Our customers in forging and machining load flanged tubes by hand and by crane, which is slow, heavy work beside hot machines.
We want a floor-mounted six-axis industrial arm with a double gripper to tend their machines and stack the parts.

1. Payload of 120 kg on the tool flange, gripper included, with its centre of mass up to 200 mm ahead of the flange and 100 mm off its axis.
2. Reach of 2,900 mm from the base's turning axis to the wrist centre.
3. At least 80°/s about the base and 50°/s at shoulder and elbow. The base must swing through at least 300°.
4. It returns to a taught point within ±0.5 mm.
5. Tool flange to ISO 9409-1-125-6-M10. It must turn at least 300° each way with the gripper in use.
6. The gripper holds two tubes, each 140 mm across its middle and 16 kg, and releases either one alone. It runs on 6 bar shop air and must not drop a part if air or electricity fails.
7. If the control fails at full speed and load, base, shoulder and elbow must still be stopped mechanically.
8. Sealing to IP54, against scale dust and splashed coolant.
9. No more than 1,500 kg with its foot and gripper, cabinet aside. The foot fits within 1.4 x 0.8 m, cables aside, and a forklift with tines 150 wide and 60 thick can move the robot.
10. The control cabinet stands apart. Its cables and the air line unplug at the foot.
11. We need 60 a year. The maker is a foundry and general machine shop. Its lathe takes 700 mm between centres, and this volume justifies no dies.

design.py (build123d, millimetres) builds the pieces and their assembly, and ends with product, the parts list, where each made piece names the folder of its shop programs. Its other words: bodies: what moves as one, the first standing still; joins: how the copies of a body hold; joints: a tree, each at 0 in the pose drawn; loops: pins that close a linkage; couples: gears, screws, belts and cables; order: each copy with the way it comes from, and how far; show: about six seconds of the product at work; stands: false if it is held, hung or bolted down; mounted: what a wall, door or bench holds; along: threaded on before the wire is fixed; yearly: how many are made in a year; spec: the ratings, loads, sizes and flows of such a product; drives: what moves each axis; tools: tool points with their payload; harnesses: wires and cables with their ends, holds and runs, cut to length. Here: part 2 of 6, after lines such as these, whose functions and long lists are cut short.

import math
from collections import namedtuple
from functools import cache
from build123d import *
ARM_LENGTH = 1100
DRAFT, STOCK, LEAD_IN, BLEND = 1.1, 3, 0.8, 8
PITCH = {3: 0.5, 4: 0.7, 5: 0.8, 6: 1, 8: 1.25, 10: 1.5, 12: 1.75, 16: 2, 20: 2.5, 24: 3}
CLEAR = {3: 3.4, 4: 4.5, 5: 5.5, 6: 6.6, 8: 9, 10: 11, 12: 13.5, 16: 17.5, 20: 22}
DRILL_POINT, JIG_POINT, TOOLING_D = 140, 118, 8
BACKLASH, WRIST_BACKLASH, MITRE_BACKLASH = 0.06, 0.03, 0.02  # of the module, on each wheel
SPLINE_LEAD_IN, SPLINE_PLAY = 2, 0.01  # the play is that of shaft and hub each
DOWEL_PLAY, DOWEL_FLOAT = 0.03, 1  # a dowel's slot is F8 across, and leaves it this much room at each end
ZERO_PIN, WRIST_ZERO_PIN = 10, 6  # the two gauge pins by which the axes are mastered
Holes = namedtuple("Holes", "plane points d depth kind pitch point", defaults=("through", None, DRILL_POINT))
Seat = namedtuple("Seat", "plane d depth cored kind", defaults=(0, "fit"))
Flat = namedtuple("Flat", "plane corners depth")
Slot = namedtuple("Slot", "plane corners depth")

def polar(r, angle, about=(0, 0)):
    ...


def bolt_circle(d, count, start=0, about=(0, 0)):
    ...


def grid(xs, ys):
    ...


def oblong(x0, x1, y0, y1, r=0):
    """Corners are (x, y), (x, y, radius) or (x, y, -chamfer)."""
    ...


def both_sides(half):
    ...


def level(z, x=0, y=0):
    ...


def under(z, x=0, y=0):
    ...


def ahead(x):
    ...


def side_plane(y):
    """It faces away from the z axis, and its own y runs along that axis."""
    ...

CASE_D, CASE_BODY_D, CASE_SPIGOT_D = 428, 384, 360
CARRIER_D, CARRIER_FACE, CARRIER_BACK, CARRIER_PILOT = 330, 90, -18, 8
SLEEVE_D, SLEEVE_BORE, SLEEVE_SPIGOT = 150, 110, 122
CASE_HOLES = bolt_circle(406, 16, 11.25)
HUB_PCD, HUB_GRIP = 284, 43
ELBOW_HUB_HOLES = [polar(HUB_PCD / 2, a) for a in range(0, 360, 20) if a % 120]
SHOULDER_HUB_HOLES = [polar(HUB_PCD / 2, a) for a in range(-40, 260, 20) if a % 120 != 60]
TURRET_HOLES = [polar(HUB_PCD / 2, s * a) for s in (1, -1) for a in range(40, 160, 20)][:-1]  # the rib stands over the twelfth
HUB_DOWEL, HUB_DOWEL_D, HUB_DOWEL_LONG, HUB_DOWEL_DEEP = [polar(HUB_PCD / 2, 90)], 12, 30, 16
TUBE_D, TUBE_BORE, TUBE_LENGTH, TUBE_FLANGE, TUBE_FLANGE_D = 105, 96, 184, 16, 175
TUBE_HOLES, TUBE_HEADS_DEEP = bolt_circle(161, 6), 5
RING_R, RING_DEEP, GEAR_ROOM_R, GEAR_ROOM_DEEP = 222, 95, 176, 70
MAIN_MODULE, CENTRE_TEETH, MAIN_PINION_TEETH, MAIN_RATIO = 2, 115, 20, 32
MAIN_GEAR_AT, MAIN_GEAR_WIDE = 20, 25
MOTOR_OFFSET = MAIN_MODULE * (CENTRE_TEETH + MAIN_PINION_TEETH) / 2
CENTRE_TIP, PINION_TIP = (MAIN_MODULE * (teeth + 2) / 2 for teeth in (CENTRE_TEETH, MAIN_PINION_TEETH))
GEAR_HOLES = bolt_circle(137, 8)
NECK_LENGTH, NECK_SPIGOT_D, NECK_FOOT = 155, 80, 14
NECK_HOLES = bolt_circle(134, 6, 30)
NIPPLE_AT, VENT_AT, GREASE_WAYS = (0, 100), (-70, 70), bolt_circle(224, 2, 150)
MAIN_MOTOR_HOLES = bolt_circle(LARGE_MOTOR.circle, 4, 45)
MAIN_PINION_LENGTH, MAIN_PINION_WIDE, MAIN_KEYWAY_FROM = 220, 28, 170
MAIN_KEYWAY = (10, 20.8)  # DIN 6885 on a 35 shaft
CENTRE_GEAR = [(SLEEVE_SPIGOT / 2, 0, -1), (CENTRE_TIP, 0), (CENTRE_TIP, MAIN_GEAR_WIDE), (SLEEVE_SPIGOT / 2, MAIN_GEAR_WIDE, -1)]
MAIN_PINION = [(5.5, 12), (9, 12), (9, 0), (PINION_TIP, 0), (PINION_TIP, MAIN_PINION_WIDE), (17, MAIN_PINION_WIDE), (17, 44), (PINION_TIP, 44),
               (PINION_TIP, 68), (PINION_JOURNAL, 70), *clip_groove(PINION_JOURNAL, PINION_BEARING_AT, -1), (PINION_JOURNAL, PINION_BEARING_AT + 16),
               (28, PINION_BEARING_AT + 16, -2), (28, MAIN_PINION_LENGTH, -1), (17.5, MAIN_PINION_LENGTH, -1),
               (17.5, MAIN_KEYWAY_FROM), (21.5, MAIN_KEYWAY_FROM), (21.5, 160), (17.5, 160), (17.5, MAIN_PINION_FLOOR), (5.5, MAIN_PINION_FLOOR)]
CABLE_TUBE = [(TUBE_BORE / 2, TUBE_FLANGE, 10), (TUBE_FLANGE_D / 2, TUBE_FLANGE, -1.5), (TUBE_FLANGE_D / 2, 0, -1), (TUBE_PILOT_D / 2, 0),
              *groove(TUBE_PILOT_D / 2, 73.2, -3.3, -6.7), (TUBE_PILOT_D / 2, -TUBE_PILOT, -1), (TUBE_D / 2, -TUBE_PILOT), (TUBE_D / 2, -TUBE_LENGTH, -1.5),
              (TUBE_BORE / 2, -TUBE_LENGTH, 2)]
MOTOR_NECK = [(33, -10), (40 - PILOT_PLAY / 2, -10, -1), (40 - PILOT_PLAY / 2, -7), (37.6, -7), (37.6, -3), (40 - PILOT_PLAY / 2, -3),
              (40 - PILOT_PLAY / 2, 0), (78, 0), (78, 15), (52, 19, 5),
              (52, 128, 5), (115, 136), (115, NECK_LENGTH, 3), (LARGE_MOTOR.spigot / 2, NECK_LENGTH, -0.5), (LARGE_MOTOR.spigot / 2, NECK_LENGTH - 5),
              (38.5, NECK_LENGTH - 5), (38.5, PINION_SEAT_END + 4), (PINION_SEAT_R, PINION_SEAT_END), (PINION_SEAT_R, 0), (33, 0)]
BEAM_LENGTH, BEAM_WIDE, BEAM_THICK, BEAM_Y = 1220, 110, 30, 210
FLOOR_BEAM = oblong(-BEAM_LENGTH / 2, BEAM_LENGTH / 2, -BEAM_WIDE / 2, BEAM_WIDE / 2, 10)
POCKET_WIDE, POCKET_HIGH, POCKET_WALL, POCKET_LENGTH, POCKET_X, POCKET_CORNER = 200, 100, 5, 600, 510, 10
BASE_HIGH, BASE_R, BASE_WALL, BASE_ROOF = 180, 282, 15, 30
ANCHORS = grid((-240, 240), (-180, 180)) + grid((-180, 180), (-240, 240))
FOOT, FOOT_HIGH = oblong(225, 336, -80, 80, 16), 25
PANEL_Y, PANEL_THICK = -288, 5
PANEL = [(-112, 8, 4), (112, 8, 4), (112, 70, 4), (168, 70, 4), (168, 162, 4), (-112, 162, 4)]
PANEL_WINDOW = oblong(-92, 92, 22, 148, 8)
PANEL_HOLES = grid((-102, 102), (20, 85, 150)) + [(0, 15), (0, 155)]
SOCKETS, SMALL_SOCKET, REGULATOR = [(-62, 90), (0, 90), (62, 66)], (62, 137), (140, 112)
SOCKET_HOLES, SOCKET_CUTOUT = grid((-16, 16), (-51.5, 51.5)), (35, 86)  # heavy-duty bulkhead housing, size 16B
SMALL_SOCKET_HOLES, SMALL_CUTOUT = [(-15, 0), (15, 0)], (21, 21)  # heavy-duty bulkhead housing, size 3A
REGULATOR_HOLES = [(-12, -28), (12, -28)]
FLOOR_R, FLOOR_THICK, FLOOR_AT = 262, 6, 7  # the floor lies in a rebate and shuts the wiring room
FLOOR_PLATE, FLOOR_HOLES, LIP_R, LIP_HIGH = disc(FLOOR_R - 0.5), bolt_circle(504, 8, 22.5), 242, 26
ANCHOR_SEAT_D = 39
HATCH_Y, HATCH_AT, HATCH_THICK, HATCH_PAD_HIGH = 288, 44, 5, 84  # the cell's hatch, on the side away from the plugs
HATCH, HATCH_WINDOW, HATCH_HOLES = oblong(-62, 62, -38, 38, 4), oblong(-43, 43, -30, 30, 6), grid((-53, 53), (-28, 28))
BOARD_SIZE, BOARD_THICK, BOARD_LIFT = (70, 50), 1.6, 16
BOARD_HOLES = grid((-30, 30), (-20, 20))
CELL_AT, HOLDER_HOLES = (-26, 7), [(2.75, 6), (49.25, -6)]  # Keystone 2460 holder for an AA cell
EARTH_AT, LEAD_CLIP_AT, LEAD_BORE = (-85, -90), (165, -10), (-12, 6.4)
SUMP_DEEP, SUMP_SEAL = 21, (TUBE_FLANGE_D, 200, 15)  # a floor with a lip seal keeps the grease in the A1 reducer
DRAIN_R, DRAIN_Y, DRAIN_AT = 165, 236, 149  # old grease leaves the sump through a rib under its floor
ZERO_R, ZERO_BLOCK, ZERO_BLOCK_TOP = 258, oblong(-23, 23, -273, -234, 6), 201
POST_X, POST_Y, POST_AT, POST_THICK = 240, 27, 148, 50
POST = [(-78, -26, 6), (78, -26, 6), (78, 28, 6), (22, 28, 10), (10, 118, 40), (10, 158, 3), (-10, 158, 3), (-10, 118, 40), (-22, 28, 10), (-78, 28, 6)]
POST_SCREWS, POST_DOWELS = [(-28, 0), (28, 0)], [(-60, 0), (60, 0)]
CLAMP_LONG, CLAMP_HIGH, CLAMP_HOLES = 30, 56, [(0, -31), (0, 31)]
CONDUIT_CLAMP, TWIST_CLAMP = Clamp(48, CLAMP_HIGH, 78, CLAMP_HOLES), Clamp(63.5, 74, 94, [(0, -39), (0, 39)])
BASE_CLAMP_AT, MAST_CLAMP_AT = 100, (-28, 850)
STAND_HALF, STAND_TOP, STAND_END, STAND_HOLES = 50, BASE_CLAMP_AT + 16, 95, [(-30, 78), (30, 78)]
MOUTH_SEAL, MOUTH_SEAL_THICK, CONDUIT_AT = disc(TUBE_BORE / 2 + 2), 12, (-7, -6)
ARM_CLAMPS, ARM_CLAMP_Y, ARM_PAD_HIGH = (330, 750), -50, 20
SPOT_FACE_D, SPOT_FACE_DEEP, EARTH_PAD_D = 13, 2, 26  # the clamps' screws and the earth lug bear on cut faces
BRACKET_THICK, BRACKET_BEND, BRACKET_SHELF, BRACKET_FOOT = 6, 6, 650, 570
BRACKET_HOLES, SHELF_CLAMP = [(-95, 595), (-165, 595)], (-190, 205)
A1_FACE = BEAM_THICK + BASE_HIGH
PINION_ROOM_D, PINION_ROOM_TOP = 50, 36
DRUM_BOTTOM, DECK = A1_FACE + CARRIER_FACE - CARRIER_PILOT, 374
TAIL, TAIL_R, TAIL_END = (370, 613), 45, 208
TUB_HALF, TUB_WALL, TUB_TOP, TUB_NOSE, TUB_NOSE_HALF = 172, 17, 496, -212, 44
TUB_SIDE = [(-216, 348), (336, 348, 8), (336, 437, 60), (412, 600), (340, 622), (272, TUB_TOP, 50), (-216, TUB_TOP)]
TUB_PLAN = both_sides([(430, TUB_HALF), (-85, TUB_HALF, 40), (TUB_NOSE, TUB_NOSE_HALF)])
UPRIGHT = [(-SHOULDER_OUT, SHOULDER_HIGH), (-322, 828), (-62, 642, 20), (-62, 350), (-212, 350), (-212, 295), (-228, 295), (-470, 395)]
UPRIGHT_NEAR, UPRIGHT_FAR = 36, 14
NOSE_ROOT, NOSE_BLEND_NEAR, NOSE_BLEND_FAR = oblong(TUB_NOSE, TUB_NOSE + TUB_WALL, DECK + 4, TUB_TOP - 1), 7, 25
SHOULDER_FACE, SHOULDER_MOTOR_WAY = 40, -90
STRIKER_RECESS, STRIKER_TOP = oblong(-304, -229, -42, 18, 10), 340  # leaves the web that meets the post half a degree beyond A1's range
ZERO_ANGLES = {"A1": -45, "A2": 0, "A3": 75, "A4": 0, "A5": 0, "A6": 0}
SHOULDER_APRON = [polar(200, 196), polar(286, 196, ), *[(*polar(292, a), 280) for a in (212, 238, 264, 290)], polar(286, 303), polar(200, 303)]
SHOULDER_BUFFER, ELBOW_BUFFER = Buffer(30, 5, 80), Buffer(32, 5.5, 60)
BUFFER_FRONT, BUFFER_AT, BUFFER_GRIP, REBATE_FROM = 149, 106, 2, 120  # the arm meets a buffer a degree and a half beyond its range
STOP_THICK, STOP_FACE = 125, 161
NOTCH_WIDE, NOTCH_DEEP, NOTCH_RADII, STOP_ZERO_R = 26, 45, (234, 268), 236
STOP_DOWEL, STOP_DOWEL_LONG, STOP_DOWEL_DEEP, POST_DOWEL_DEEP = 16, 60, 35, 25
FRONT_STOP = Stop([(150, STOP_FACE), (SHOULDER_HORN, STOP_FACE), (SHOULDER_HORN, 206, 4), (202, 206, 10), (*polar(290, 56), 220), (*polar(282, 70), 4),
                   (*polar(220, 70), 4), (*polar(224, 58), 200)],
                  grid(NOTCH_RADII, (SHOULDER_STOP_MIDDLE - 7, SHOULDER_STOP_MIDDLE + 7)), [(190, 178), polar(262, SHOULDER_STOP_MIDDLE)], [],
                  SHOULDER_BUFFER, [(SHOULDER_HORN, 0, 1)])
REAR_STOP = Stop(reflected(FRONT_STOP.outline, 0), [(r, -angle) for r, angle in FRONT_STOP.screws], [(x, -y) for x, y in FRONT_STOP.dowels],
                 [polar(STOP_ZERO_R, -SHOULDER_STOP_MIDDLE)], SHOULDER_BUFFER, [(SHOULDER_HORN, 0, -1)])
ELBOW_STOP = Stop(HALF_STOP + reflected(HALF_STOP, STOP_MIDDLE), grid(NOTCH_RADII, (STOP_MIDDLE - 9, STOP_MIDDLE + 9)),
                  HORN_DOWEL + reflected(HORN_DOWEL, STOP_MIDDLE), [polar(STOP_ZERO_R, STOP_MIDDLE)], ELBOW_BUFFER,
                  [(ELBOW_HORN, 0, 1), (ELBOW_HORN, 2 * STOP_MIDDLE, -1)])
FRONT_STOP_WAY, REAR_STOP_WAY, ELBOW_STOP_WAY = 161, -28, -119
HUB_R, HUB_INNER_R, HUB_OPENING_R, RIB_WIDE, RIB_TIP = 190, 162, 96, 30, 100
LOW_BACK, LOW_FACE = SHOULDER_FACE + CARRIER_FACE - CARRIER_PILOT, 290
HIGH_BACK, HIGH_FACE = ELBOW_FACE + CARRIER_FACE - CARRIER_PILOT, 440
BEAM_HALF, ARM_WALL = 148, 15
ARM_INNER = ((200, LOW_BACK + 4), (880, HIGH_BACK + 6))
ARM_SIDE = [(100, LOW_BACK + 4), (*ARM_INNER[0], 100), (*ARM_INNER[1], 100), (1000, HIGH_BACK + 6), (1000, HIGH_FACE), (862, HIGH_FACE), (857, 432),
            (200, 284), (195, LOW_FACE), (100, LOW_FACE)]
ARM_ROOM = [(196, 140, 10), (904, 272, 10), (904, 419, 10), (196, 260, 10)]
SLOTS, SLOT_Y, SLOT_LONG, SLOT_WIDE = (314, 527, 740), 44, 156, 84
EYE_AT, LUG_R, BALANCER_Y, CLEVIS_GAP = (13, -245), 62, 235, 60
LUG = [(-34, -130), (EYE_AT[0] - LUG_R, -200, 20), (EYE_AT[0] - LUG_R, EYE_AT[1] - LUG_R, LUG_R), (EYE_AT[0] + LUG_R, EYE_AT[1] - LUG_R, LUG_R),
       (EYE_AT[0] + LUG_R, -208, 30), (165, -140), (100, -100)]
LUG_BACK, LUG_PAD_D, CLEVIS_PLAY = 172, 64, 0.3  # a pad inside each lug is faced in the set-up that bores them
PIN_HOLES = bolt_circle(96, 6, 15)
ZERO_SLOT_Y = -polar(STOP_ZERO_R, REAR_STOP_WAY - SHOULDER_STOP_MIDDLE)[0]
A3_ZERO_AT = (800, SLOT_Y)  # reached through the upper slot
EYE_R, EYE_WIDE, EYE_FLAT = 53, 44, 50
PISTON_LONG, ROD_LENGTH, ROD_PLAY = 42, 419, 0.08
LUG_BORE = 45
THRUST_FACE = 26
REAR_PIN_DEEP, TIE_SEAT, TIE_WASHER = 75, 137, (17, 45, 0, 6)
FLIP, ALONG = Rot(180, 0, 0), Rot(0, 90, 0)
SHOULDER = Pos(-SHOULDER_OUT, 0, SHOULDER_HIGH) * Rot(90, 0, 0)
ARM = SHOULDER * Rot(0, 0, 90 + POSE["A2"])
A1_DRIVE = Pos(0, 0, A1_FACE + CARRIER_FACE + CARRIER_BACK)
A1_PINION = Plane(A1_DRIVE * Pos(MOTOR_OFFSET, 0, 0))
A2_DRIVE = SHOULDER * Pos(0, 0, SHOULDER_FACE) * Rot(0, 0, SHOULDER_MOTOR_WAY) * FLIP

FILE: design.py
REAR_PIVOT, FRONT_PIVOT = Vector(TAIL[0], -BALANCER_Y, TAIL[1]), (ARM * Pos(*EYE_AT, BALANCER_Y)).position
BALANCER_SPAN = FRONT_PIVOT - REAR_PIVOT
REAR_EYE = Pos(REAR_PIVOT) * Rot(90, 0, 0) * Rot(0, 0, math.degrees(math.atan2(BALANCER_SPAN.Z, BALANCER_SPAN.X)))
BALANCER = REAR_EYE * ALONG
PISTON_AT = BALANCER_SPAN.length - EYE_FLAT - ROD_LENGTH - PISTON_LONG
ARM_CRANK = math.degrees(math.atan2(ARM_INNER[1][1] - ARM_INNER[0][1], ARM_INNER[1][0] - ARM_INNER[0][0]))
ON_ARM_WALL = [Pos(ARM_INNER[0][0], ARM_CLAMP_Y, ARM_INNER[0][1]) * Rot(0, -ARM_CRANK, 0) * Pos(x - ARM_INNER[0][0], 0, 0) for x in ARM_CLAMPS]
ON_EARTH_PAD = ON_ARM_WALL[0] * Pos(200, 105, 0)


# ================================================================ features
def segments(corners, inset=0):
    """An outline as lines (start, end) and arcs (start, end, centre, middle), moved inward by inset."""
    points = [complex(*c[:2]) for c in corners]
    way = 1 if sum((a.conjugate() * b).imag for a, b in zip(points, points[1:] + points[:1])) > 0 else -1
    stops = []
    for k, corner in enumerate(corners):
        before, after = points[k] - points[k - 1], points[(k + 1) % len(points)] - points[k]
        before, after = before / abs(before), after / abs(after)
        turn = math.atan2((after / before).imag, (after / before).real)
        p = points[k] + way * inset * 1j * (before + after) / (1 + math.cos(turn))
        size = corner[2] if len(corner) > 2 else 0
        if size > 0:
            r = max(size - inset * way * math.copysign(1, turn), 0.5)
            reach = r * abs(math.tan(turn / 2))
            centre = p - before * reach + 1j * before * math.copysign(r, turn)
            stops.append((p - before * reach, p + after * reach, centre, centre + r * (p - centre) / abs(p - centre)))
        else:
            stops.append((p + before * size, p - after * size))
    found = [s for stop, following in zip(stops, stops[1:] + stops[:1]) for s in (stop, (stop[1], following[0]))]
    return [[(p.real, p.imag) for p in s] for s in found if abs(s[1] - s[0]) > 1e-6]


def sketch(corners, plane=Plane.XY, inset=0):
    with BuildSketch() as outline:
        with BuildLine():
            for s in segments(corners, inset):
                Line(*s) if len(s) == 2 else ThreePointArc(s[0], s[3], s[1])
        make_face()
    return plane * outline.sketch.face()


def prism(corners, z0, z1, plane=Plane.XY, mode=Mode.ADD):
    return extrude(sketch(corners, plane.offset(z0)), z1 - z0, dir=plane.z_dir, mode=mode)


def rod(d, z0, z1, plane=Plane.XY, mode=Mode.ADD, at=((0, 0),)):
    with BuildSketch(plane.offset(z0)) as circles:
        with Locations(*at):
            Circle(d / 2)
    return extrude(circles.sketch, z1 - z0, dir=plane.z_dir, mode=mode)


def spin(profile, plane=Plane.XY, mode=Mode.ADD):
    return revolve(sketch(profile, Plane(plane.origin, plane.x_dir, -plane.y_dir)), Axis(plane.origin, plane.z_dir), mode=mode)


def lean(height, draft=DRAFT):
    return height * math.tan(math.radians(draft))


def drafted(corners, z0, z1, plane=Plane.XY, mode=Mode.ADD, parting=0, draft=DRAFT, grow=0):
    """A prism that has its outline at the parting and leans in on both sides of it."""
    heights = [z0, parting, z1] if z0 < parting < z1 else [z0, z1]
    return loft([sketch(corners, plane.offset(z), lean(abs(z - parting), draft) - grow) for z in heights], ruled=True, mode=mode)


def cone(r, z0, z1, plane=Plane.XY, mode=Mode.ADD, parting=0, edge=0):
    """A drafted round boss."""
    middle = [(r, parting)] if z0 < parting < z1 else []
    return spin([(0, z0), (r - lean(abs(z0 - parting)), z0), *middle, (r - lean(abs(z1 - parting)), z1, edge), (0, z1)], plane, mode)


def pilot(h):
    """Diameter and depth of the drill that goes ahead of a tap or reamer."""
    pitch = h.pitch or PITCH.get(h.d)
    return (round(h.d - pitch, 2), h.depth + 2 * pitch) if "tap" in h.kind else (round(h.d, 1) - 0.25,
                                                                                 h.depth + 0.6) if "ream" in h.kind else (h.d, h.depth)


def machine(*features):
    """Takes seats, flats, slots and holes out of the piece that is being built."""
    for f in features:
        if isinstance(f, Seat):
            r, lead = f.d / 2, LEAD_IN * (f.kind in ("fit", "lead-in"))
            spin([(0, 0), (r, 0), *([(r, f.depth - lead)] if lead else []), (r + lead, f.depth), (0, f.depth)], f.plane, Mode.SUBTRACT)
        elif isinstance(f, (Flat, Slot)):
            prism(f.corners, 0, f.depth, f.plane, Mode.SUBTRACT)
        else:
            r, (drill, deep) = f.d / 2, pilot(f)
            point = [(drill / 2, -deep), (0, -deep - drill / 2 / math.tan(math.radians(f.point / 2)))]
            below = {"sink": [(0, -r)], "blind": point, "tap": [(r, -f.depth), (drill / 2, -f.depth), *point], "ream": [(r, -deep), point[1]]}
            tool = spin([(0, 0), (r, 0), *below.get(f.kind, [(r, -f.depth), (0, -f.depth)])], mode=Mode.PRIVATE)
            add([f.plane.location * Pos(*p) * tool for p in f.points], mode=Mode.SUBTRACT)


def countersunk(plane, points, d, depth, head):
    return [Holes(plane, points, d, depth), Holes(plane, points, head, head / 2, "sink")]


def grease_port(plane, depth, d=6):
    """A thread for a plug or nipple at the plane's origin, and the drilled way behind it."""
    return [Holes(plane, [(0, 0)], 10, 9, "tap", 1), Holes(plane, [(0, 0)], d, depth, "blind", point=JIG_POINT)]


def moved(points, place):
    return [tuple((place * Pos(*p[:2])).position)[:2] + tuple(p[2:]) for p in points]


def dowel_slot(face, d, depth, at, toward=(0, 0)):
    """It is sunk into the face, and points toward the fit that locates the piece."""
    r, angle = (d + DOWEL_PLAY) / 2, math.degrees(math.atan2(toward[1] - at[1], toward[0] - at[0]))
    return Slot(face.offset(-depth), moved(oblong(-r - DOWEL_FLOAT, r + DOWEL_FLOAT, -r, r, r), Pos(*at) * Rot(0, 0, angle)), depth)


def keyway(size, z0, z1):
    prism(oblong(0, size[1], -size[0] / 2, size[0] / 2), z0, z1, mode=Mode.SUBTRACT)


def key_size(d):
    """Width, height, length and seat depth of the key on a wrist shaft: DIN 6885, the low form on tubes."""
    return (5, 5, 12, 3) if d < 20 else (6, 4, 20, 2.5)


def key_seat(d, z, long=None):
    wide, _, usual, deep = key_size(d)
    long = long or usual
    return Flat(ahead(d / 2 - deep), oblong(-wide / 2, wide / 2, z - long / 2, z + long / 2, wide / 2), deep)


def tooth_gap(module, teeth, backlash):
    """The gap between two 20 degree involute teeth, on +x."""
    pitch_r, pressure = module * teeth / 2, math.radians(20)
    base_r, root_r = pitch_r * math.cos(pressure), pitch_r - 1.25 * module

    def flank(r, side):
        roll = math.acos(min(base_r / r, 1))
        return polar(r, side * math.degrees((math.pi * module / 2 + backlash) / (2 * pitch_r) + math.tan(roll) - roll - math.tan(pressure) + pressure))

    radii = [root_r + module * k for k in (0.42, 0.8, 1.25, 1.7, 2.1, 2.4)]
    land = max(flank(radii[0], 1)[1] - 0.46 * module, 0.06 * module)
    with BuildSketch() as gap:
        with BuildLine():
            for side in (1, -1):
                Spline(*[flank(r, side) for r in radii])
                TangentArc((root_r, side * land), flank(radii[0], side), tangent=(0, side))
            Line((root_r, -land), (root_r, land))
            ThreePointArc(flank(radii[-1], 1), (radii[-1], 0), flank(radii[-1], -1))
        make_face()
    return gap.sketch.face()


def cut_teeth(module, teeth, z0, z1, backlash):
    gap = tooth_gap(module, teeth, backlash)
    extrude(Sketch([Pos(0, 0, z0) * Rot(0, 0, 360 * k / teeth) * gap for k in range(teeth)]), z1 - z0, dir=(0, 0, 1), mode=Mode.SUBTRACT)


def spline_section(s):
    """The section of the broach for a splined hub."""
    tooth = tooth_gap(s.module, s.teeth, -SPLINE_PLAY)
    with BuildSketch(mode=Mode.PRIVATE) as section:
        Circle(s.module * (s.teeth / 2 + 1.1))
        with PolarLocations(0, s.teeth):
            add(tooth, mode=Mode.SUBTRACT)
    return section.sketch.face()


def spline_hub(s, z0, z1):
    extrude(Pos(0, 0, z0) * spline_section(s), z1 - z0, dir=(0, 0, 1), mode=Mode.SUBTRACT)


def meshed(turn, teeth, way, other_teeth):
    """How a wheel is turned that lies in direction way from one that is turned by turn."""
    return way + 180 + 180 / other_teeth - (turn - way) * teeth / other_teeth


def turned(profile, *features):
    with BuildPart() as piece:
        spin(profile)
        machine(*features)
    return piece.part


def plate(corners, thick, *features, windows=()):
    with BuildPart() as piece:
        prism(corners, 0, thick)
        for window in windows:
            prism(window, 0, thick, mode=Mode.SUBTRACT)
        machine(*features)
    return piece.part


# ================================================================ base
BEAM_CUTS = [Holes(level(BEAM_THICK), [(x, y - BEAM_Y) for x, y in ANCHORS if y > 0], 20, BEAM_THICK, "tap through"),
             Holes(level(BEAM_THICK), grid((-370, -300, 300, 370), (0,)), 25, BEAM_THICK)]  # floor anchors


def make_floor_beam():
    return plate(FLOOR_BEAM, BEAM_THICK, *BEAM_CUTS)


def make_fork_pocket():
    with BuildPart() as pocket:
        with BuildSketch(Plane.XZ):
            RectangleRounded(POCKET_WIDE, POCKET_HIGH, POCKET_CORNER)
            RectangleRounded(POCKET_WIDE - 2 * POCKET_WALL, POCKET_HIGH - 2 * POCKET_WALL, POCKET_CORNER - POCKET_WALL, mode=Mode.SUBTRACT)
        extrude(amount=POCKET_LENGTH / 2, both=True)
    return pocket.part


def case_seat(plane, deep, threads=(23, "tap")):
    """Face, spigot bore and threads that take a main reducer."""
    return [Seat(plane, 2 * RING_R + 8, STOCK, CASE_SPIGOT_D - 8, "face"), Seat(plane.offset(-deep), CASE_SPIGOT_D, deep, CASE_SPIGOT_D - 8),
            Holes(plane, CASE_HOLES, 12, *threads)]


@cache
def base_form():
    with BuildPart() as form:
        spin([(0, -STOCK), (BASE_R + 1, -STOCK), (RING_R, BASE_HIGH - 6), (RING_R - 1, BASE_HIGH + STOCK), (0, BASE_HIGH + STOCK)])
        with BuildPart() as box:
            loft([sketch(oblong(-146, 146, PANEL_Y - 5.5, -150, 8), level(-STOCK)), sketch(oblong(-121, 121, PANEL_Y - 2, -150, 8), level(169))],
                 ruled=True)
            for way in range(45, 360, 90):
                drafted(FOOT, -STOCK, FOOT_HIGH + 2, Plane.XY.rotated((0, 0, way)), parting=-STOCK, draft=5)
            fillet(box.edges().group_by(Axis.Z)[-1], BLEND / 2)
        skirt = [face for face in form.faces().filter_by(GeomType.CONE) if face.area > 20000]
        fillet([e for face in skirt for e in face.edges() if e.geom_type != GeomType.LINE and 5 < e.center().Z < 172], BLEND / 2)
        drafted(ZERO_BLOCK, 160, ZERO_BLOCK_TOP, parting=-STOCK)
        drafted(oblong(-68, 68, 200, HATCH_Y + 5, 6), -STOCK, HATCH_PAD_HIGH, parting=-STOCK)
        drafted(oblong(-17, 17, 200, DRAIN_Y + STOCK, 6), 80, DRAIN_AT + 14, parting=-STOCK)
        drafted(oblong(150, POST_X + 6, POST_Y - 84, POST_Y + 84, 6), 20, BASE_HIGH - 2, parting=-STOCK)
    return form.part


@cache
def base_room():
    with BuildPart() as room:
        spin([(0, -STOCK), (LIP_R, -STOCK), (LIP_R, LIP_HIGH, 4), (BASE_R - BASE_WALL - 10, LIP_HIGH, 4),
              (RING_R - 5, BASE_HIGH - BASE_ROOF - 4, 12), (130, BASE_HIGH - BASE_ROOF - 4, 12), (114, 139, 4),
              (91, 139, 2), (91, BASE_HIGH - SUMP_DEEP + STOCK, 2), (GEAR_ROOM_R, BASE_HIGH - SUMP_DEEP + STOCK, 2), (GEAR_ROOM_R - 2, BASE_HIGH + 40),
              (0, BASE_HIGH + 40)])
        prism(oblong(206, 260, POST_Y - 78, POST_Y + 78, 8), POST_AT - 22, POST_AT, mode=Mode.SUBTRACT)
        prism(oblong(-13, 13, DRAIN_R - 14, DRAIN_Y, 8), DRAIN_AT - 12, DRAIN_AT, mode=Mode.SUBTRACT)
        prism(PANEL_WINDOW, 200, 20 - PANEL_Y, Plane.XZ)
        prism(HATCH_WINDOW, -70, 20, HATCH_PLANE)
    return room.part


PANEL_PLANE = Plane.XZ.offset(-PANEL_Y)
HATCH_PLANE, POST_PLANE = side_plane(HATCH_Y).shift_origin((0, HATCH_Y, HATCH_AT)), ahead(POST_X).shift_origin((POST_X, POST_Y, POST_AT))
SUMP, DRAIN = level(BASE_HIGH - SUMP_DEEP), side_plane(DRAIN_Y).shift_origin((0, DRAIN_Y, DRAIN_AT))
BASE_CUTS = {
    "underside": [Seat(under(0), 700, 2 * STOCK, 2 * LIP_R - 4, "face"), Seat(under(FLOOR_AT), 2 * FLOOR_R, FLOOR_AT, 2 * LIP_R - 4, "clear"),
                  Holes(under(FLOOR_AT), FLOOR_HOLES, 6, 12, "tap")],
    "drain": [*grease_port(DRAIN, DRAIN_Y - DRAIN_R + 4, 8), Holes(SUMP, [(0, DRAIN_R)], 8, 10, "blind", point=JIG_POINT)],
    "top": [*case_seat(level(BASE_HIGH), SUMP_DEEP, (BASE_ROOF + 5, "tap through")), Seat(SUMP, CASE_SPIGOT_D - 4, STOCK, 178, "face"),
            Seat(SUMP.offset(-SUMP_SEAL[2]), *SUMP_SEAL[1:], 178), Seat(SUMP.offset(-SUMP_SEAL[2] - 6), 190, 6, 178, "clear"),
            Holes(level(FOOT_HIGH + 2), ANCHORS, CLEAR[20], FOOT_HIGH + 2), Holes(level(FOOT_HIGH + 2), ANCHORS, ANCHOR_SEAT_D, 2, "flat"),
            Holes(level(ZERO_BLOCK_TOP), [(0, -ZERO_R)], ZERO_PIN, 22, "ream")],
    "post seat": [Flat(POST_PLANE, oblong(-90, 90, -28, 34), 8), Holes(POST_PLANE, POST_SCREWS, 16, 23, "tap"),
                  Holes(POST_PLANE, POST_DOWELS, STOP_DOWEL, POST_DOWEL_DEEP, "ream", point=JIG_POINT)],
    "hatch seat": [Flat(HATCH_PLANE, oblong(-70, 70, -HATCH_AT, 42), 7), Holes(HATCH_PLANE, HATCH_HOLES, 6, 14, "tap")],
    "panel face": [Flat(PANEL_PLANE, oblong(-148, 148, 0, 170), 7), Holes(PANEL_PLANE, PANEL_HOLES, 6, 14, "tap"),
                   Holes(PANEL_PLANE.offset(-62), [REGULATOR], 18, 66),
                   Holes(PANEL_PLANE, moved(SOCKET_HOLES[::2], Pos(*SOCKETS[2])) + moved(REGULATOR_HOLES[:1], Pos(*REGULATOR)), 6, 3, "blind")],  # room for screw tips
    "dowels": countersunk(level(FOOT_HIGH + 2), bolt_circle(620, 4, 45), TOOLING_D, FOOT_HIGH + 5, 20)}


def make_base():
    with BuildPart() as base:
        add(base_form())
        add(base_room(), mode=Mode.SUBTRACT)
        machine(*sum(BASE_CUTS.values(), []))
    return base.part


FLOOR_CUTS = [*countersunk(under(0), FLOOR_HOLES, CLEAR[6], FLOOR_THICK, 13.5),
              Holes(level(FLOOR_THICK), [EARTH_AT, LEAD_CLIP_AT, *STAND_HOLES], 6, FLOOR_THICK, "tap through")]
STAND_THREADS = Holes(Plane((0, TWIST_CLAMP.high / 2, BASE_CLAMP_AT), (0, 0, 1), (0, -1, 0)), TWIST_CLAMP.holes, 6, BRACKET_THICK, "tap through")
HATCH_CUTS = [Holes(level(HATCH_THICK), HATCH_HOLES, CLEAR[6], HATCH_THICK), Holes(level(HATCH_THICK), BOARD_HOLES, 4.2, HATCH_THICK, "ream through")]
POST_CUTS = [Holes(level(POST_THICK), POST_SCREWS, CLEAR[16], POST_THICK), Holes(level(POST_THICK), POST_DOWELS, STOP_DOWEL, POST_THICK, "ream through")]


def make_battery_hatch():
    return plate(HATCH, HATCH_THICK, *HATCH_CUTS)


def make_stop_post():
    return plate(POST, POST_THICK, *POST_CUTS)


def make_base_floor():
    return plate(FLOOR_PLATE, FLOOR_THICK, *FLOOR_CUTS)


def make_clamp_stand():
    y, z, t, r = TWIST_CLAMP.high / 2, FLOOR_AT, BRACKET_THICK, BRACKET_BEND
    with BuildPart() as stand:
        prism([(y, STAND_TOP), (y, z, r + t), (STAND_END, z), (STAND_END, z + t), (y + t, z + t, r), (y + t, STAND_TOP)], -STAND_HALF, STAND_HALF, Plane.YZ)
        machine(Holes(level(z + t), STAND_HOLES, CLEAR[6], t), STAND_THREADS)
    return stand.part


PANEL_CUTOUTS = [oblong(x - w / 2, x + w / 2, y - h / 2, y + h / 2, 2)
                 for (x, y), (w, h) in [*((s, SOCKET_CUTOUT) for s in SOCKETS), (SMALL_SOCKET, SMALL_CUTOUT)]]
PANEL_THREADS = [p for s in SOCKETS for p in moved(SOCKET_HOLES, Pos(*s))] + moved(SMALL_SOCKET_HOLES,
                                                                                   Pos(*SMALL_SOCKET)) + moved(REGULATOR_HOLES, Pos(*REGULATOR))
PANEL_CUTS = [Holes(level(PANEL_THICK), PANEL_HOLES, CLEAR[6], PANEL_THICK), Holes(level(PANEL_THICK), [REGULATOR], 22, PANEL_THICK),
              Holes(level(PANEL_THICK), PANEL_THREADS, 4, PANEL_THICK, "tap through")]


def make_connector_panel():
    return plate(PANEL, PANEL_THICK, *PANEL_CUTS, windows=PANEL_CUTOUTS)


def make_battery_board():
    return plate(oblong(-BOARD_SIZE[0] / 2, BOARD_SIZE[0] / 2, -BOARD_SIZE[1] / 2, BOARD_SIZE[1] / 2), BOARD_THICK,
                 Holes(level(BOARD_THICK), BOARD_HOLES, 3.2, BOARD_THICK),
                 Holes(level(BOARD_THICK, *CELL_AT), HOLDER_HOLES, 2.64, BOARD_THICK))


# ================================================================ pieces that the three main joints share
CENTRE_GEAR_CUTS = [Holes(level(MAIN_GEAR_WIDE), GEAR_HOLES, CLEAR[8], MAIN_GEAR_WIDE)]


def make_centre_gear():
    with BuildPart() as gear:
        spin(CENTRE_GEAR)
        machine(*CENTRE_GEAR_CUTS)
        cut_teeth(MAIN_MODULE, CENTRE_TEETH, 0, MAIN_GEAR_WIDE, BACKLASH * MAIN_MODULE)
    return gear.part


def make_main_pinion():
    with BuildPart() as pinion:
        spin(MAIN_PINION)
        keyway(MAIN_KEYWAY, MAIN_KEYWAY_FROM, MAIN_PINION_LENGTH)
        cut_teeth(MAIN_MODULE, MAIN_PINION_TEETH, 0, MAIN_PINION_WIDE, BACKLASH * MAIN_MODULE)
    return pinion.part


CABLE_TUBE_CUTS = [Holes(level(TUBE_FLANGE), TUBE_HOLES, CLEAR[5], TUBE_FLANGE), Holes(level(TUBE_FLANGE), TUBE_HOLES, 9, TUBE_HEADS_DEEP, "flat")]


def make_cable_tube():
    return turned(CABLE_TUBE, *CABLE_TUBE_CUTS)

NECK_CUTS = {"motor flange": [Holes(level(NECK_LENGTH), MAIN_MOTOR_HOLES, 12, 23, "tap through"),
                              Holes(level(NECK_LENGTH), NECK_HOLES, 15, NECK_LENGTH - NECK_FOOT, "flat")],  # ways for screws and key
             "foot": [Holes(under(0), NECK_HOLES, CLEAR[8], NECK_FOOT)]}


def make_motor_neck():
    return turned(MOTOR_NECK, *sum(NECK_CUTS.values(), []))


NECK_PAD = oblong(-69, MOTOR_OFFSET + 69, -69, 69, 69)


def neck_pad(drive):
    """The raised face round the cable tube and under the motor neck."""
    drafted(NECK_PAD, RING_DEEP - 10, RING_DEEP, Plane(drive), parting=RING_DEEP - 10, draft=3)
    cone(80, RING_DEEP - 10, RING_DEEP + STOCK, Plane(drive * Pos(MOTOR_OFFSET, 0, 0)), parting=RING_DEEP - 10)


def drive_bores(drive):
    """Seats of the lip seal and the motor neck, bored in one set-up with the reducer's."""
    roof, neck, wall = Plane(drive * Pos(0, 0, GEAR_ROOM_DEEP) * FLIP), Plane(drive * Pos(MOTOR_OFFSET, 0, GEAR_ROOM_DEEP) * FLIP), RING_DEEP - GEAR_ROOM_DEEP + 1
    return [Seat(roof.offset(-12), 130, 12, 96), Seat(roof.offset(-wall), SLEEVE_BORE, wall - 12, 96, "clear"),
            Seat(neck.offset(-wall), NECK_SPIGOT_D, wall, 68, "bored")]


def neck_seat(drive):
    face, neck = Plane(drive).offset(RING_DEEP), Plane(drive * Pos(MOTOR_OFFSET, 0, RING_DEEP))
    return [Seat(neck, 162, STOCK, 68, "face"), Seat(neck.offset(-1), NECK_SPIGOT_D, 1, kind="lead-in"), Holes(neck, NECK_HOLES, 8, 18, "tap"),
            Holes(face, [NIPPLE_AT, VENT_AT], 20, 5, "flat"),
            Holes(face.offset(-5), [NIPPLE_AT, VENT_AT], 10, RING_DEEP - GEAR_ROOM_DEEP - 5, "tap through", 1)]


def hub_slot(face):
    return dowel_slot(face, HUB_DOWEL_D, HUB_DOWEL_LONG - HUB_DOWEL_DEEP + 1, *moved(HUB_DOWEL, FLIP))


def stop_screws(stop):
    return [polar(*screw) for screw in stop.screws]


def stop_seat(plane, stop, way, *threads):
    return [Holes(plane, moved(stop_screws(stop), Rot(0, 0, way)), 16, *threads),
            Holes(plane, moved(stop.dowels, Rot(0, 0, way)), STOP_DOWEL, STOP_DOWEL_DEEP, "ream", point=JIG_POINT)]


# ================================================================ turret
@cache
def turret_upright():
    with BuildPart() as upright:
        drafted(UPRIGHT, -UPRIGHT_FAR, UPRIGHT_NEAR, Plane.XZ)
        for end, r in ((TUB_NOSE_HALF, NOSE_BLEND_NEAR), (-TUB_NOSE_HALF, NOSE_BLEND_FAR)):
            prism(NOSE_ROOT, 0, end, Plane.XZ)
            fillet(upright.edges(Select.NEW), r)
        with BuildPart() as rib:
            prism([(-190, -20), (-122, -20), (-122, -49, 4), (-68, -73, 14), (34, -73), (34, -89), (-72, -89, 30), (-190, -35)], DECK - 5, 770)
            prism([(-200, 738), (40, 566), (40, 350), (-200, 350)], 0, 100, Plane.XZ, Mode.INTERSECT)
    return upright.part


@cache
def turret_form():
    with BuildPart() as form:
        rod(2 * RING_R, DRUM_BOTTOM - 10, DECK + 10)
        drafted(oblong(0, 228, 339, 400), -218, 218, Plane.XZ)
        drafted(oblong(-300, 300, DRUM_BOTTOM - 5.8, DECK + 5), -230, 230, Plane.XZ, Mode.INTERSECT)
        with BuildPart() as tub:
            drafted(TUB_SIDE, -TUB_HALF - 5, TUB_HALF + 5, Plane.XZ)
            prism(TUB_PLAN, 300, 700, mode=Mode.INTERSECT)
            fillet([e for k in (0, -1) for e in tub.edges().group_by(Axis.Y)[k] if e.center().X > 0 and e.center().Z < 600], BLEND / 2)
        cone(TAIL_R + 2, -TUB_HALF - 3, TAIL_END + STOCK, Plane.XZ.shift_origin((TAIL[0], 0, TAIL[1])))
        add(turret_upright())
        cone(RING_R + 1, -STOCK, RING_DEEP - STOCK, Plane(A2_DRIVE), parting=SHOULDER_FACE, edge=8)
        drafted(SHOULDER_APRON, -4, SHOULDER_FACE + STOCK, Plane(SHOULDER))
        neck_pad(A2_DRIVE)
    return form.part


@cache
def turret_tub():
    """The open room round the A1 motor, with its print above."""
    with BuildPart() as tub:
        drafted([(-230, 310), (319, 310), (319, 442, 50), (372, 558), (372, 800), (-230, 800)], -TUB_HALF, TUB_HALF, Plane.XZ)
        prism(both_sides([(400, TUB_HALF - TUB_WALL), (-78, TUB_HALF - TUB_WALL, 25), (-195, 37), (-198, 0)]), DECK, 810, mode=Mode.INTERSECT)
    return tub.part


@cache
def turret_rooms():
    with BuildPart() as tub:
        add(turret_tub())
        with BuildPart(mode=Mode.SUBTRACT):
            add(turret_upright())
            neck_pad(A1_DRIVE)
            cone(TAIL_R + 2, -TUB_HALF - 3, TAIL_END + STOCK, Plane.XZ.shift_origin((TAIL[0], 0, TAIL[1])))
    with BuildPart() as a1_room:
        spin([(174, -10), (206, -10), (206, GEAR_ROOM_DEEP, 10), (160, GEAR_ROOM_DEEP, 10), (160, 36), (174, 24)], Plane(A1_DRIVE))
        rod(100, 12, GEAR_ROOM_DEEP, A1_PINION, Mode.SUBTRACT)  # walls the greased gear room off from the ring pocket
        rod(2 * CENTRE_TIP + 10, -10, GEAR_ROOM_DEEP, Plane(A1_DRIVE))
        rod(100, 0, RING_DEEP + STOCK, Plane(A1_DRIVE))
        rod(PINION_ROOM_D - 2 * STOCK, -10, GEAR_ROOM_DEEP, A1_PINION)
        rod(70, PINION_ROOM_TOP, RING_DEEP + STOCK, A1_PINION)
    with BuildPart() as tail_room:
        cone(17, -TUB_HALF - 40, TAIL_END + 40, Plane.XZ.shift_origin((TAIL[0], 0, TAIL[1])))
    return [tub.part, a1_room.part, A2_DRIVE * ring_room(), tail_room.part]


@cache
def ring_room():
    with BuildPart() as room:
        spin([(0, -40), (GEAR_ROOM_R - 1, -40), (GEAR_ROOM_R, -STOCK), (GEAR_ROOM_R, 26), (186, 36), (186, GEAR_ROOM_DEEP, 10), (50, GEAR_ROOM_DEEP),
              (48, RING_DEEP + 35), (0, RING_DEEP + 35)])
        cone(35, GEAR_ROOM_DEEP - 5, RING_DEEP + 35, level(0, MOTOR_OFFSET), parting=GEAR_ROOM_DEEP - 5)
    return room.part


SHOULDER_PLANE = Plane(SHOULDER).offset(SHOULDER_FACE)
SHOULDER_STOP_SEATS = [holes for stop, way in ((FRONT_STOP, FRONT_STOP_WAY), (REAR_STOP, REAR_STOP_WAY))
                       for holes in stop_seat(SHOULDER_PLANE, stop, way, SHOULDER_FACE + UPRIGHT_FAR, "tap through")]
TAIL_PLANE = Plane.XZ.shift_origin((TAIL[0], 0, TAIL[1])).offset(TAIL_END)
DRUM_SOCKET = side_plane(-RING_R).shift_origin((0, -RING_R, 308))
TIE_PLANE = side_plane(TIE_SEAT).shift_origin((TAIL[0], TIE_SEAT, TAIL[1]))
UPRIGHT_PLANE = Plane((0, UPRIGHT_FAR, 0), (-1, 0, 0), (0, 1, 0))
TURRET_CUTS = {
    "underside": [Seat(under(DRUM_BOTTOM), 2 * RING_R + 4, 8, 236, "face"), Seat(under(DRUM_BOTTOM + CARRIER_PILOT), CARRIER_D, CARRIER_PILOT, 236),
                  Holes(under(DRUM_BOTTOM + CARRIER_PILOT), moved(TURRET_HOLES, FLIP), CLEAR[16], HUB_GRIP + 2),
                  hub_slot(under(DRUM_BOTTOM + CARRIER_PILOT)), *drive_bores(A1_DRIVE)[:2],
                  Seat(Plane(A1_PINION.location * FLIP).offset(-PINION_ROOM_TOP - 1), PINION_ROOM_D, PINION_ROOM_TOP + 1 + CARRIER_BACK, 36,
                       "clear")],
    "striker": [Flat(under(STRIKER_TOP), STRIKER_RECESS, STRIKER_TOP - DRUM_BOTTOM)],
    "gauge holes": [Holes(under(STRIKER_TOP), [polar(ZERO_R, 90 + ZERO_ANGLES["A1"])], ZERO_PIN, 38, "ream through"),
                    Holes(DRUM_SOCKET, [(0, 0)], 10, 8, "tap", 1), Holes(level(DECK + 2), [(190, -198)], 8, 12, "blind", point=JIG_POINT)],
    "deck": [*neck_seat(A1_DRIVE), Seat(A1_PINION.offset(RING_DEEP - 12), NECK_SPIGOT_D, 12, 68, "bored"),
             Holes(level(DECK + 2), TURRET_HOLES, 26, DECK + 2 - A1_FACE - CARRIER_FACE - HUB_GRIP, "flat")],
    "arm side": [Flat(SHOULDER_PLANE, SHOULDER_APRON, STOCK), *case_seat(SHOULDER_PLANE, 24), *drive_bores(A2_DRIVE),
                 *SHOULDER_STOP_SEATS,
                 Seat(TAIL_PLANE, 2 * TAIL_R + 6, STOCK, 22, "face"), Seat(TAIL_PLANE.offset(-REAR_PIN_DEEP - 2), 40, REAR_PIN_DEEP + 2, 22)],
    "motor side": [*neck_seat(A2_DRIVE), Holes(UPRIGHT_PLANE, [(-x, z) for x, z in BRACKET_HOLES], 8, 18, "tap"),
                   Seat(TIE_PLANE, 50, TUB_HALF + 4 - TIE_SEAT, 22, "clear")],
    "drains": [Holes(level(DECK + 3), both_sides([(295, 125), polar(190, 132)]), TOOLING_D, 29),
               Holes(Plane.XZ.offset(UPRIGHT_NEAR), [(-255, 335), (-215, 725)], TOOLING_D, UPRIGHT_NEAR + UPRIGHT_FAR),
               Holes(Plane.XZ.offset(TUB_HALF), [(295, DECK + 12)], TOOLING_D, TUB_WALL),
               Holes(Plane.XZ.reverse().offset(TUB_HALF), [(295, -DECK - 12)], TOOLING_D, TUB_WALL)]}


def make_turret():
    with BuildPart() as turret:
        add(turret_form())
        neck_pad(A1_DRIVE)
        for room in turret_rooms():
            add(room, mode=Mode.SUBTRACT)
        machine(*sum(TURRET_CUTS.values(), []))
    return turret.part


MAST = [(-75, 800, 30), (19, 830, 6), (19, 868, 6), (-110, 868, 20), (-153, 700, 60), (-153, 620, 6)]
BRACKET_LEG = [(-215, BRACKET_FOOT, 6), (-75, BRACKET_FOOT, 6), *MAST, (-165, 620, 6), (-165, BRACKET_SHELF - BRACKET_THICK - BRACKET_BEND),
               (-215, BRACKET_SHELF - BRACKET_THICK - BRACKET_BEND)]
MAST_THREADS = Holes(Plane((MAST_CLAMP_AT[0], UPRIGHT_FAR, MAST_CLAMP_AT[1]), (0, 0, 1), (0, -1, 0)), TWIST_CLAMP.holes, 6, BRACKET_THICK, "tap through")
SHELF_END = 250
SHELF_HOLES = moved(CLAMP_HOLES, Pos(*SHELF_CLAMP))


def make_cable_bracket():
    y, z, t, r = UPRIGHT_FAR, BRACKET_SHELF, BRACKET_THICK, BRACKET_BEND
    with BuildPart() as bracket:
        prism(BRACKET_LEG, -y - t, -y, Plane.XZ)
        prism([(y, z - t - r), (y, z, r + t), (SHELF_END, z), (SHELF_END, z - t), (y + t, z - t, r), (y + t, z - t - r)], BRACKET_LEG[-1][0],
              BRACKET_LEG[-2][0], Plane.YZ)
        machine(Holes(Plane.XZ.offset(-y), BRACKET_HOLES, CLEAR[8], t), Holes(level(z), SHELF_HOLES, CLEAR[6], t), MAST_THREADS)
    return bracket.part


MOUTH_SEAL_HOLE = Holes(level(MOUTH_SEAL_THICK), [CONDUIT_AT], TWIST_CLAMP.bore, MOUTH_SEAL_THICK)


def make_mouth_seal():
    with BuildPart() as seal:
        rod(2 * MOUTH_SEAL[0][2], 0, MOUTH_SEAL_THICK)
        machine(MOUTH_SEAL_HOLE)
    return seal.part


def stop_notches(stop):
    """The screw heads lie in notches that open to the nearer side."""
    half = NOTCH_WIDE / 2
    return [moved(oblong(-half, 3 * half, -half, half, half), Pos(*polar(r, angle)) * Rot(0, 0, angle + 180 * (r == NOTCH_RADII[0])))
            for r, angle in stop.screws]


def stop_holes(stop):
    (first, second), deep = moved(stop.dowels, FLIP), STOP_DOWEL_LONG - STOP_DOWEL_DEEP + 1
    return [Holes(under(0), moved(stop_screws(stop), FLIP), CLEAR[16], STOP_THICK - NOTCH_DEEP),
            Holes(under(0), [first], STOP_DOWEL, deep, "ream"), dowel_slot(under(0), STOP_DOWEL, deep, second, first),
            *[Holes(level(STOP_THICK), [place], ZERO_PIN, 30, "ream") for place in stop.zero]]


def buffer_seats(stop):
    return [Rot(0, 0, turn) * Pos(tip - stop.buffer.long / 2, side * (BUFFER_FRONT + stop.buffer.d), BUFFER_AT) * Rot(side * 90, 0, 0)
            for tip, turn, side in stop.horns]


def buffer_screws(b):
    return [(-b.long / 4, 0), (b.long / 4, 0)]


def stop_rebates(stop):
    end, half = stop.buffer.long / 2, BUFFER_AT + NOTCH_DEEP - STOP_THICK
    return [Flat(Plane(seat), oblong(end + REBATE_FROM - tip, end + 1, -half, half), stop.buffer.d) for seat, (tip, *_) in zip(buffer_seats(stop), stop.horns)]


def buffer_threads(stop):
    return [Holes(Plane(seat), buffer_screws(stop.buffer), 4, 10, "tap") for seat in buffer_seats(stop)]


def stop_block(stop):
    return plate(stop.outline, STOP_THICK, *[Flat(level(STOP_THICK - NOTCH_DEEP), notch, NOTCH_DEEP) for notch in stop_notches(stop)], *stop_holes(stop),
                 *stop_rebates(stop), *buffer_threads(stop))


def make_shoulder_stop():
    return stop_block(FRONT_STOP)


def make_rear_stop():
    return stop_block(REAR_STOP)


def make_elbow_stop():
    return stop_block(ELBOW_STOP)


def buffer_holes(b):
    """The screws pass through the front wall, and their heads lie in the back one."""
    return [Holes(level(b.d), buffer_screws(b), 8, b.d - BUFFER_GRIP, "flat"), Holes(level(BUFFER_GRIP), buffer_screws(b), CLEAR[4], BUFFER_GRIP)]


def crush_tube(b):
    with BuildPart() as tube:
        spin(ring(b.d - 2 * b.wall, b.d, -b.long / 2, b.long / 2), Plane.YZ.shift_origin((0, 0, b.d / 2)))
        machine(*buffer_holes(b))
    return tube.part


def make_buffer():
    return crush_tube(SHOULDER_BUFFER)


def make_elbow_buffer():
    return crush_tube(ELBOW_BUFFER)


# ================================================================ lower arm
ARM_PARTING = LOW_BACK - STOCK
LOW_FLOOR, HIGH_FLOOR = (back + CARRIER_PILOT + HUB_GRIP + 2 for back in (LOW_BACK, HIGH_BACK))
CLEVIS_FACES = [Seat(plane, LUG_PAD_D + 4, STOCK, kind="face")
                for plane in (level(BALANCER_Y - THRUST_FACE, *EYE_AT), under(BALANCER_Y + THRUST_FACE + CLEVIS_PLAY, *EYE_AT))]
HUB_OUTLETS = [level(LOW_FLOOR, *GREASE_WAYS[1]), level(HIGH_FLOOR, ARM_LENGTH + GREASE_WAYS[0][0], GREASE_WAYS[0][1])]


@cache
def arm_form():
    with BuildPart() as form:
        prism(ARM_SIDE, -160, 160, Plane.XZ)
        drafted(oblong(0, ARM_LENGTH, -BEAM_HALF, BEAM_HALF), ARM_PARTING, HIGH_FACE + 5, parting=ARM_PARTING, mode=Mode.INTERSECT)
        fillet(form.edges().filter_by(lambda e: e.length > 600).group_by(Axis.Z)[-1], BLEND)
        cone(HUB_R + 2, ARM_PARTING, LOW_FACE, parting=ARM_PARTING)
        cone(HUB_R + 6, HIGH_BACK - STOCK, HIGH_FACE, level(0, ARM_LENGTH), parting=ARM_PARTING)
        fillet([e for e in form.edges() if e.length > 100 and abs(e.tangent_at(0.5).Z) > 0.99 and abs(e.center().Y) > 100], 40)
        drafted(LUG, ARM_PARTING, LOW_FACE, parting=ARM_PARTING, grow=2)
        cone(LUG_R - 4, LOW_FACE - 5, LOW_FACE + 2 + STOCK, level(0, *EYE_AT), parting=LOW_FACE - 5)
        drafted(oblong(-224, -170, -38, 4, 6), 200, LOW_FACE, parting=ARM_PARTING)  # zeroing finger
    return form.part


def hub_room(floor, face, ribs):
    """The cup of a hub, with its three ribs left standing."""
    with BuildPart() as room:
        spin([(0, floor - 70), (HUB_OPENING_R - 2, floor - 70), (HUB_OPENING_R, floor, 3), (HUB_INNER_R - 2, floor, 4), (HUB_INNER_R + 1, face),
              (0, face)])
        for way in ribs:
            drafted(oblong(RIB_TIP, 180, -RIB_WIDE / 2 - 2, RIB_WIDE / 2 + 2, 10), floor, face, Plane.XY.rotated((0, 0, way)), Mode.SUBTRACT,
                    parting=floor)
        fillet([e for e in room.edges() if e.length > 80 and abs(e.tangent_at(0.5).Z) > 0.99 and math.hypot(e.center().X, e.center().Y) > 150
                and abs(e.center().Y) > 1], BLEND / 2 - 0.5)
    return room.part


@cache
def arm_cups():
    """What the pattern leaves open from above: both hubs, and the scoop in the shoulder hub's rim."""
    with BuildPart() as cups:
        add(hub_room(LOW_FLOOR, LOW_FACE, (60, 180, 300)))
        with BuildPart(mode=Mode.SUBTRACT):
            spin([(RIB_TIP + 1, LOW_FLOOR), (180, LOW_FLOOR), (180, LOW_FACE), (RIB_TIP + 4, LOW_FACE)])
            prism([(0, 0), polar(400, 180), polar(400, 240), polar(400, 300)], LOW_FLOOR, LOW_FACE, mode=Mode.INTERSECT)
        with BuildPart():
            spin([(129, LOW_FLOOR), (230, LOW_FLOOR), (230, LOW_FACE), (126, LOW_FACE)])
            drafted([(-60, -20), (-128, -20), (-165, -39), (-260, -39), (-66, -240), (-36, -110)], LOW_FLOOR, LOW_FACE, mode=Mode.INTERSECT,
                    parting=LOW_FACE)
        add(Pos(ARM_LENGTH, 0, 0) * hub_room(HIGH_FLOOR, HIGH_FACE, (0, 120, 240)))
        loft([sketch([(128, -166), (186, -150), (186, -240), (76, -214)], level(LOW_FACE)),
              sketch([(150, -186), (186, -176), (186, -240), (120, -214)], level(LOW_FACE - 24))], ruled=True)
    return cups.part


@cache
def arm_rooms():
    with BuildPart() as room:
        prism(ARM_ROOM, ARM_WALL + 4 - BEAM_HALF, BEAM_HALF - ARM_WALL - 4, Plane.XZ)
        prism(oblong(-66, 66, LOW_FLOOR + 4, 268, 20), 135, 215, Plane.YZ)
        prism(oblong(-66, 66, HIGH_FLOOR + 6, 408, 20), 885, 965, Plane.YZ)
        for x in SLOTS:
            top = 284 + (x - 200) * 0.225
            drafted(oblong(x - SLOT_LONG / 2, x + SLOT_LONG / 2, SLOT_Y - SLOT_WIDE / 2, SLOT_Y + SLOT_WIDE / 2, SLOT_WIDE / 2), top - 50, top + 55,
                    parting=top - 50, grow=1)
        for place in ON_ARM_WALL:
            prism(oblong(-22, 22, -42, 42, 6), 5, ARM_PAD_HIGH, Plane(place), Mode.SUBTRACT)  # pads for the cable clamps
        rod(EARTH_PAD_D, 5, ARM_PAD_HIGH + STOCK, Plane(ON_EARTH_PAD), Mode.SUBTRACT)
    with BuildPart() as clevis:
        drafted(oblong(-80, 190, -340, -153, 10), ARM_PARTING, BALANCER_Y + CLEVIS_GAP / 2, parting=ARM_PARTING)
        cone(HUB_R - 1, ARM_PARTING, LOW_FACE, parting=ARM_PARTING, mode=Mode.SUBTRACT)
        prism(oblong(-100, 200, -350, -100), ARM_PARTING, BALANCER_Y - CLEVIS_GAP / 2, mode=Mode.SUBTRACT)
        for face in CLEVIS_FACES:
            rod(LUG_PAD_D, -10, STOCK, face.plane, Mode.SUBTRACT)
        prism([(-26, -198, 10), (190, -198), (190, -340), (-26, -340)], ARM_PARTING, LUG_BACK)
    with BuildPart() as pocket:
        drafted([(*polar(r, way), 8) for r, way in ((116, 260), (161, 258), (164, 279), (161, 300), (116, 298), (119, 279))], ARM_PARTING - 40,
                LOW_FACE - 22, parting=ARM_PARTING)
    return [room.part, clevis.part, pocket.part]


def hub_seat(back, x, holes):
    face = under(back + CARRIER_PILOT, x)
    return [Seat(under(back, x), 2 * HUB_R + 14, STOCK + 1, 180, "face"), Seat(face, CARRIER_D, CARRIER_PILOT, 180),
            Holes(face, moved(holes, FLIP), CLEAR[16], HUB_GRIP + 3), hub_slot(face)]


LUG_PLANE = level(LOW_FACE + 2, *EYE_AT)
ARM_CUTS = {
    "reducer side": [*hub_seat(LOW_BACK, 0, SHOULDER_HUB_HOLES), *hub_seat(HIGH_BACK, ARM_LENGTH, ELBOW_HUB_HOLES)],
    "open side": [Holes(level(LOW_FLOOR + 1), SHOULDER_HUB_HOLES, 25, 3, "flat"),
                  Holes(level(HIGH_FLOOR + 1, ARM_LENGTH), ELBOW_HUB_HOLES, 25, 3, "flat"),
                  Seat(LUG_PLANE, 2 * LUG_R, STOCK, 0, "face"), Seat(LUG_PLANE.offset(-35), LUG_BORE, 35),
                  Holes(CLEVIS_FACES[0].plane.offset(STOCK), [(0, 0)], 30, 41, "ream through"),
                  Holes(LUG_PLANE, PIN_HOLES, 8, 18, "tap"), Holes(under(236), moved([A3_ZERO_AT], FLIP), ZERO_PIN, 20, "ream through")],
    "clevis": CLEVIS_FACES,
    "grease outlets": [hole for outlet in HUB_OUTLETS for hole in grease_port(outlet, HUB_GRIP + 3, 8)],
    "zero slot": [Flat(level(LOW_FACE - 22), oblong(-240, -204, ZERO_SLOT_Y - ZERO_PIN / 2, ZERO_SLOT_Y + ZERO_PIN / 2, ZERO_PIN / 2), 22)],
    "drains": [Holes(level(ARM_ROOM[0][1] + lean(x - ARM_ROOM[0][0], ARM_CRANK) + 2), [(x, SLOT_Y + y)], TOOLING_D, 22)
               for x, y in zip(SLOTS, (25, -25, 25))]}
ARM_EARTH = Holes(Plane(ON_EARTH_PAD).offset(ARM_PAD_HIGH), [(0, 0)], 6, 13, "tap")  # reached through the middle slot
ARM_CLAMP_CUTS = [Holes(Plane(place * FLIP), CLAMP_HOLES, CLEAR[6], ARM_PAD_HIGH) for place in ON_ARM_WALL]
ARM_CLAMP_SEATS = [Holes(Plane(place * FLIP), CLAMP_HOLES, SPOT_FACE_D, SPOT_FACE_DEEP, "flat") for place in ON_ARM_WALL]
ARM_EARTH_SEAT = Holes(ARM_EARTH.plane.offset(STOCK), ARM_EARTH.points, EARTH_PAD_D + 2 * STOCK, STOCK, "flat")


def make_lower_arm():
    with BuildPart() as arm:
        add(arm_form())
        for room in (arm_cups(), *arm_rooms()):
            add(room, mode=Mode.SUBTRACT)
        machine(*sum(ARM_CUTS.values(), []), *ARM_CLAMP_SEATS, *ARM_CLAMP_CUTS, ARM_EARTH_SEAT, ARM_EARTH)
    return arm.part
